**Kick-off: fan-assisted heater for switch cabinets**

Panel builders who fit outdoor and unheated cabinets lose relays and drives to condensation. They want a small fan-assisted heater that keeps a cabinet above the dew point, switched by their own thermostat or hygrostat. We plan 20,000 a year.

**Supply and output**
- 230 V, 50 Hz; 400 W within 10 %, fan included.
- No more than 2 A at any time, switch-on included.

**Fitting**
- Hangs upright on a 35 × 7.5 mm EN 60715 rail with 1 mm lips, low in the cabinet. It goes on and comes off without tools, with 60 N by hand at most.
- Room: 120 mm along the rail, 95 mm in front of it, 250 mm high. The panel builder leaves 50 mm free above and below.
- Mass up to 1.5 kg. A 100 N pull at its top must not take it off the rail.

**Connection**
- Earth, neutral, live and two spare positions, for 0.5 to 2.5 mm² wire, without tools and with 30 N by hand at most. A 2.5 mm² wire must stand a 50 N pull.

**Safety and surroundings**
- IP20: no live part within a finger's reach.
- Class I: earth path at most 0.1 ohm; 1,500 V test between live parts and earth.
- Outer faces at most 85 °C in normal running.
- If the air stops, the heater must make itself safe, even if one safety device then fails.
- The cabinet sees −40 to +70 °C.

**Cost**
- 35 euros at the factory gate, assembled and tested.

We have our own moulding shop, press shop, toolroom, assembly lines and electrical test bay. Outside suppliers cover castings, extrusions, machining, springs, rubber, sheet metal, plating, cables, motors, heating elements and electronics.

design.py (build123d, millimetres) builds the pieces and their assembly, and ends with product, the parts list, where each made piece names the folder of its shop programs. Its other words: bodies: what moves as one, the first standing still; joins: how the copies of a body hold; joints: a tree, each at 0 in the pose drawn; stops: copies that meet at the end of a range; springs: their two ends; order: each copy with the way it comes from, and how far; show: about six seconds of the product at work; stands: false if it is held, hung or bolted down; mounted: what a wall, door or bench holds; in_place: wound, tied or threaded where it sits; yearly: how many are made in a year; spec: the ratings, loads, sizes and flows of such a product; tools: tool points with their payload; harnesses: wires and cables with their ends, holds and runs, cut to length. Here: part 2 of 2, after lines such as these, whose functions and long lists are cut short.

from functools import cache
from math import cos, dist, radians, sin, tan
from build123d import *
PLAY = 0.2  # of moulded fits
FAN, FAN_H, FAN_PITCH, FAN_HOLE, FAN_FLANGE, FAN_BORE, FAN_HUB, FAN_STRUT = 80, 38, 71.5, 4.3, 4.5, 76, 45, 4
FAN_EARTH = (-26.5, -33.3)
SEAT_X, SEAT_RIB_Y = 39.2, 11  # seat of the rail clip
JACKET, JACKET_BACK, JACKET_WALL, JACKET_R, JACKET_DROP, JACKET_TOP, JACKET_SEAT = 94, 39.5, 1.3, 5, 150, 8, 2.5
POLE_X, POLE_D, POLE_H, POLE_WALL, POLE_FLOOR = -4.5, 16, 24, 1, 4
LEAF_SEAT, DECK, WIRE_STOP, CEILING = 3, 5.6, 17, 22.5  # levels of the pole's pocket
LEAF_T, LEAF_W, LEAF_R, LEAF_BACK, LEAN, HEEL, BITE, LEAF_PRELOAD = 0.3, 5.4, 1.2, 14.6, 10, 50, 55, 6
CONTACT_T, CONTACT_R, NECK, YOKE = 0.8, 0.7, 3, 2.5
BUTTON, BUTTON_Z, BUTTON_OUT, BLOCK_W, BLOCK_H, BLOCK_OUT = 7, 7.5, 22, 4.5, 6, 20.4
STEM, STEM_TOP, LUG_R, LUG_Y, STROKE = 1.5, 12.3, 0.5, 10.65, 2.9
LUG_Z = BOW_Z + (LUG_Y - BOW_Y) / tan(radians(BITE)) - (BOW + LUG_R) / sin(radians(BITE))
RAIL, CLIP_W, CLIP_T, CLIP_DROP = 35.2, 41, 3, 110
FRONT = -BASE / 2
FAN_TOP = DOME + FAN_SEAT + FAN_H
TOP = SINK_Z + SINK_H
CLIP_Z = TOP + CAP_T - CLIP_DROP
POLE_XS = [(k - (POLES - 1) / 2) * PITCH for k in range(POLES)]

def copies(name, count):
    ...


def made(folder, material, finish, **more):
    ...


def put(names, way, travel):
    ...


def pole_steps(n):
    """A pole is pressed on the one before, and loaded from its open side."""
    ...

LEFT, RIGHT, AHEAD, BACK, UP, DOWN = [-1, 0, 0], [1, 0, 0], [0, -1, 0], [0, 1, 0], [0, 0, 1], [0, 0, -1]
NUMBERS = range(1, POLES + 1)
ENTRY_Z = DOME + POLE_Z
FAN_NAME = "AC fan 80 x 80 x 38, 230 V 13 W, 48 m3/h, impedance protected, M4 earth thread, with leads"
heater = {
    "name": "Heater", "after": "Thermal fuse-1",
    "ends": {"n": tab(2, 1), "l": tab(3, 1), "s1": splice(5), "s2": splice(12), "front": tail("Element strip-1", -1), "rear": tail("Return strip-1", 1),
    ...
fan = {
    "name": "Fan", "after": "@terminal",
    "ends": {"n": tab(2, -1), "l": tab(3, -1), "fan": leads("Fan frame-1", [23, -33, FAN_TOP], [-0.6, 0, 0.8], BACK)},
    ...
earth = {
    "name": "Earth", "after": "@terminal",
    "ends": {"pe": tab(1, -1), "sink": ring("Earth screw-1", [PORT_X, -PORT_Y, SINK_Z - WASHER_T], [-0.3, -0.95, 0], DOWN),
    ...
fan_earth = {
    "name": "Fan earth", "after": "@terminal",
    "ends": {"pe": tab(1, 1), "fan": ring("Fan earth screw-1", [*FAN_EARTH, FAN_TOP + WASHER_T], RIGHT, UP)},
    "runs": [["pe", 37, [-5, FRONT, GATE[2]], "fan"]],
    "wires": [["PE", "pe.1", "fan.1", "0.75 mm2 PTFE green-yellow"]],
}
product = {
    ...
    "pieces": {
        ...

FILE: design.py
        "End plate": made("end_plate", "PA6 V0", "#d8d4be plastic"),
        "Push button": made("push_button", "PBT-GF30 V0", "#e6e4d8 plastic"),
        "Contact": made("contact", "brass C260", "tin"),
        "Clamp spring": made("clamp_spring", "stainless spring steel 301", "stainless steel", flexible=True),
        "Rail clip": made("rail_clip", "aluminium 6063-T6", "aluminium", set=True),
        "Clip spring": made("clip_spring", "stainless spring steel 301", "stainless steel", flexible=True),
        "Rating label": made("rating_label", "polyester film", "white plastic"),
        "Wiring label": made("wiring_label", "polyester film", "white plastic"),
        "Fan frame": {"bought": FAN_NAME, "material": "die-cast aluminium", "finish": "black paint", "grams": 192,
                      "threads": [{"male": False, "d": 4, "pitch": 0.7, "from": [*FAN_EARTH, 0], "to": [*FAN_EARTH, -FAN_FLANGE]}]},
        "Fan rotor": {"bought": FAN_NAME, "material": "steel hub with pa6 blades", "finish": "black plastic", "grams": 118},
        "Thermostat": {"bought": "bimetal thermostat 20 x 7.2 x 3.8, 150 C, opens when hot, 250 V 5 A, insulated case, with leads", "material": "PPS", "finish": "white plastic", "grams": 3},
        "Thermal fuse": {"bought": "radial thermal fuse 9 x 7.2 x 3.5, 187 C, 250 V 5 A, with leads", "material": "ceramic", "finish": "white plastic", "grams": 1},
        "Rivet": {"bought": "tubular rivet 2.5 x 0.3 x 5, DIN 7340, steel, grips 3.5", "material": "zinc steel", "finish": "zinc steel", "grams": 0.1},
        "Rivet washer": {"bought": "ISO7089 M2.5"},
        "Serrated washer": {"bought": "serrated lock washer DIN 6798 A 4.3", "material": "spring steel", "finish": "zinc steel", "grams": 0.1},
        "Earth screw": {"bought": "ISO7045 M4x10"},
        "Earth nut": {"bought": "ISO4032 M4"},
        "Fan earth screw": {"bought": "ISO7045 M4x6"},
        "Long screw": {"bought": "TAPPING 3.9x70"},
        "Jacket screw": {"bought": "TAPPING 3.9x13"},
        "Clip screw": {"bought": "TAPPING 4.2x13"},
    },
    "bodies": {"frame": ["Base-1"], "rotor": ["Fan rotor-1"], **{f"button {n}": [f"Push button-{n}"] for n in NUMBERS}},
    "joins": [
        ["Spine cap-1", "Heat sink-1", "press"],  # the pegs' corners crush, as do the poles' studs
        ["Heating winding-1", "Mica card-1", "linked"],
        *[["Heating winding-1", strip, "weld"] for strip in ("Element strip-1", "Return strip-1")],  # spot welds on the laps in the card's eyes
        *[[f"Rivet-{n}", f"Rivet washer-{n + 2}", "stake"] for n in (1, 2)],  # the tube's end is rolled over the washer
        ["Thermostat-1", "Heat sink-1", "glue"], ["Thermal fuse-1", "Heat sink-1", "glue"],  # heat-conducting silicone for 200 C
        *[[f"Terminal pole-{n}", f"Terminal pole-{n + 1}", "press"] for n in NUMBERS[:-1]],
        ["End plate-1", "Terminal pole-1", "press"],
        ["Terminal cover-1", "Base-1", "snap"],
        ["Rail clip-1", "Clip spring-1", "stake"],
        ["Rating label-1", "Base-1", "glue"], ["Wiring label-1", "Terminal cover-1", "glue"],
    ],
    "joints": [
        {"name": "fan", "type": "hinge", "on": "frame", "moves": "rotor", "at": [0, 0, FAN_TOP], "axis": UP},
        *[{"name": f"push {n}", "type": "slide", "on": "frame", "moves": f"button {n}", "at": [x, FRONT - POLE_D, ENTRY_Z + BUTTON_Z], "axis": BACK, "range": [0, STROKE]}
          for n, x in zip(NUMBERS, POLE_XS)],
    ],
    "stops": [{"joint": f"push {n}", "at": at, "between": [f"Push button-{n}", f"Terminal pole-{n}"]} for n in NUMBERS for at in (0, STROKE)],
    "springs": [{"copy": f"Clamp spring-{n}", "from": ["frame", [x, FRONT - POLE_WALL - CONTACT_T, ENTRY_Z + CEILING - PLAY]],
                 "to": [f"button {n}", [x, FRONT - LUG_Y + LUG_R * cos(radians(BITE)), ENTRY_Z + LUG_Z + LUG_R * sin(radians(BITE))]]} for n, x in zip(NUMBERS, POLE_XS)],
    "harnesses": [heater, fan, earth, fan_earth],
    "order": [
        {"group": "element", "steps": [
            {"put": ["Mica card-1"]}, put("Element strip-1", DOWN, 20), {"put": ["Heating winding-1"], "in_place": "wound"},
            put("Return strip-1", DOWN, 175), put("Mica cover-1", RIGHT, 10), put("Mica cover-2", LEFT, 10),
            put(["Rivet washer-1", "Rivet washer-2"], RIGHT, 10), put(copies("Rivet", 2), RIGHT, 10), put(["Rivet washer-3", "Rivet washer-4"], LEFT, 10)]},
        {"group": "pressure", "steps": [{"put": ["Pressure profile-1"]}, put("Serrated washer-3", AHEAD, 10), put("Earth screw-2", AHEAD, 15), put("Earth nut-1", BACK, 8)]},
        {"group": "terminal", "steps": [*[step for n in NUMBERS[::-1] for step in pole_steps(n)], put("End plate-1", LEFT, 10)]},
        {"group": "clip", "steps": [{"put": ["Clip spring-1"]}, put("Rail clip-1", BACK, 60)]},
        {"group": "fan", "steps": [{"put": ["Fan frame-1", "Fan rotor-1"]}, put("Serrated washer-2", UP, 10), put("Fan earth screw-1", UP, 15)]},
        {"put": ["Heat sink-1"]},
        put("@pressure", DOWN, 170), put("@element", DOWN, 180),  # until the springs are in, the slot stands 1.4 mm wider than the element
        put(copies("Pressure spring", 2), UP, 165),  # a press drives them in, out of a guide
        put("Spine cap-1", UP, 12), put("Thermostat-1", DOWN, 40), put("Thermal fuse-1", DOWN, 40), put("Serrated washer-1", DOWN, 20), put("Earth screw-1", DOWN, 30),
        put("Spacer frame-1", DOWN, 25), put("@fan", DOWN, 20), put("Base-1", DOWN, 70), put(copies("Long screw", 4), DOWN, 80),
        put("@terminal", AHEAD, 20), put("Terminal cover-1", AHEAD, 30),
        put("Jacket-1", UP, 165), put(copies("Jacket screw", 4), UP, 25),
        put("@clip", RIGHT, 15), put("Clip screw-1", RIGHT, 20),
        put("Rating label-1", LEFT, 10), put("Wiring label-1", AHEAD, 10),
    ],
    "show": [{"move": {"push 1": STROKE, "push 2": STROKE, "push 3": STROKE}, "seconds": 1},
             {"move": {"push 1": 0, "push 2": 0, "push 3": 0}, "seconds": 1},
             {"move": {"fan": 2160}, "seconds": 4, "steady": True}],
    "stands": False,
    "mounted": ["Rail clip-1"],
    "spec": {"volts": 230, "watts": 400, "amps": 1.8, "hz": 50, "ip": 20, "cooling": "AF", "grams": 1455, "size": [None, None, 232],
             "ka": 1.5,  # prospective; the cabinet's 6 A fuse breaks it
             "hot": {"Heating winding-1": 330, "Heat sink-1": 127},  # the heat sink at its spine; its outer faces run some 20 K cooler
             "loads": [{"on": "Base-1", "newtons": 100, "way": UP, "at": [0, 0, 0]}, {"joint": "push 2", "newtons": 100},
                       {"on": "Jacket-1", "newtons": 100, "way": LEFT, "at": [-45, 0, TOP + JACKET_TOP]},
                       {"on": "Terminal pole-3", "newtons": 50, "way": DOWN, "at": [0, FRONT - POLE_D / 2, ENTRY_Z]}],
             "flows": [{"of": "air", "in": [29, 12, 2], "out": [24, 12, TOP - 2]}],
             "mates": [["Rail clip-1", "DIN foot", [SEAT_X + CLIP_T, 0, CLIP_Z], LEFT]],
             "swap": {"pull": LEFT, "grip": "Jacket-1", "release": "Clip spring-1", "live": False, "tools": False}},
}
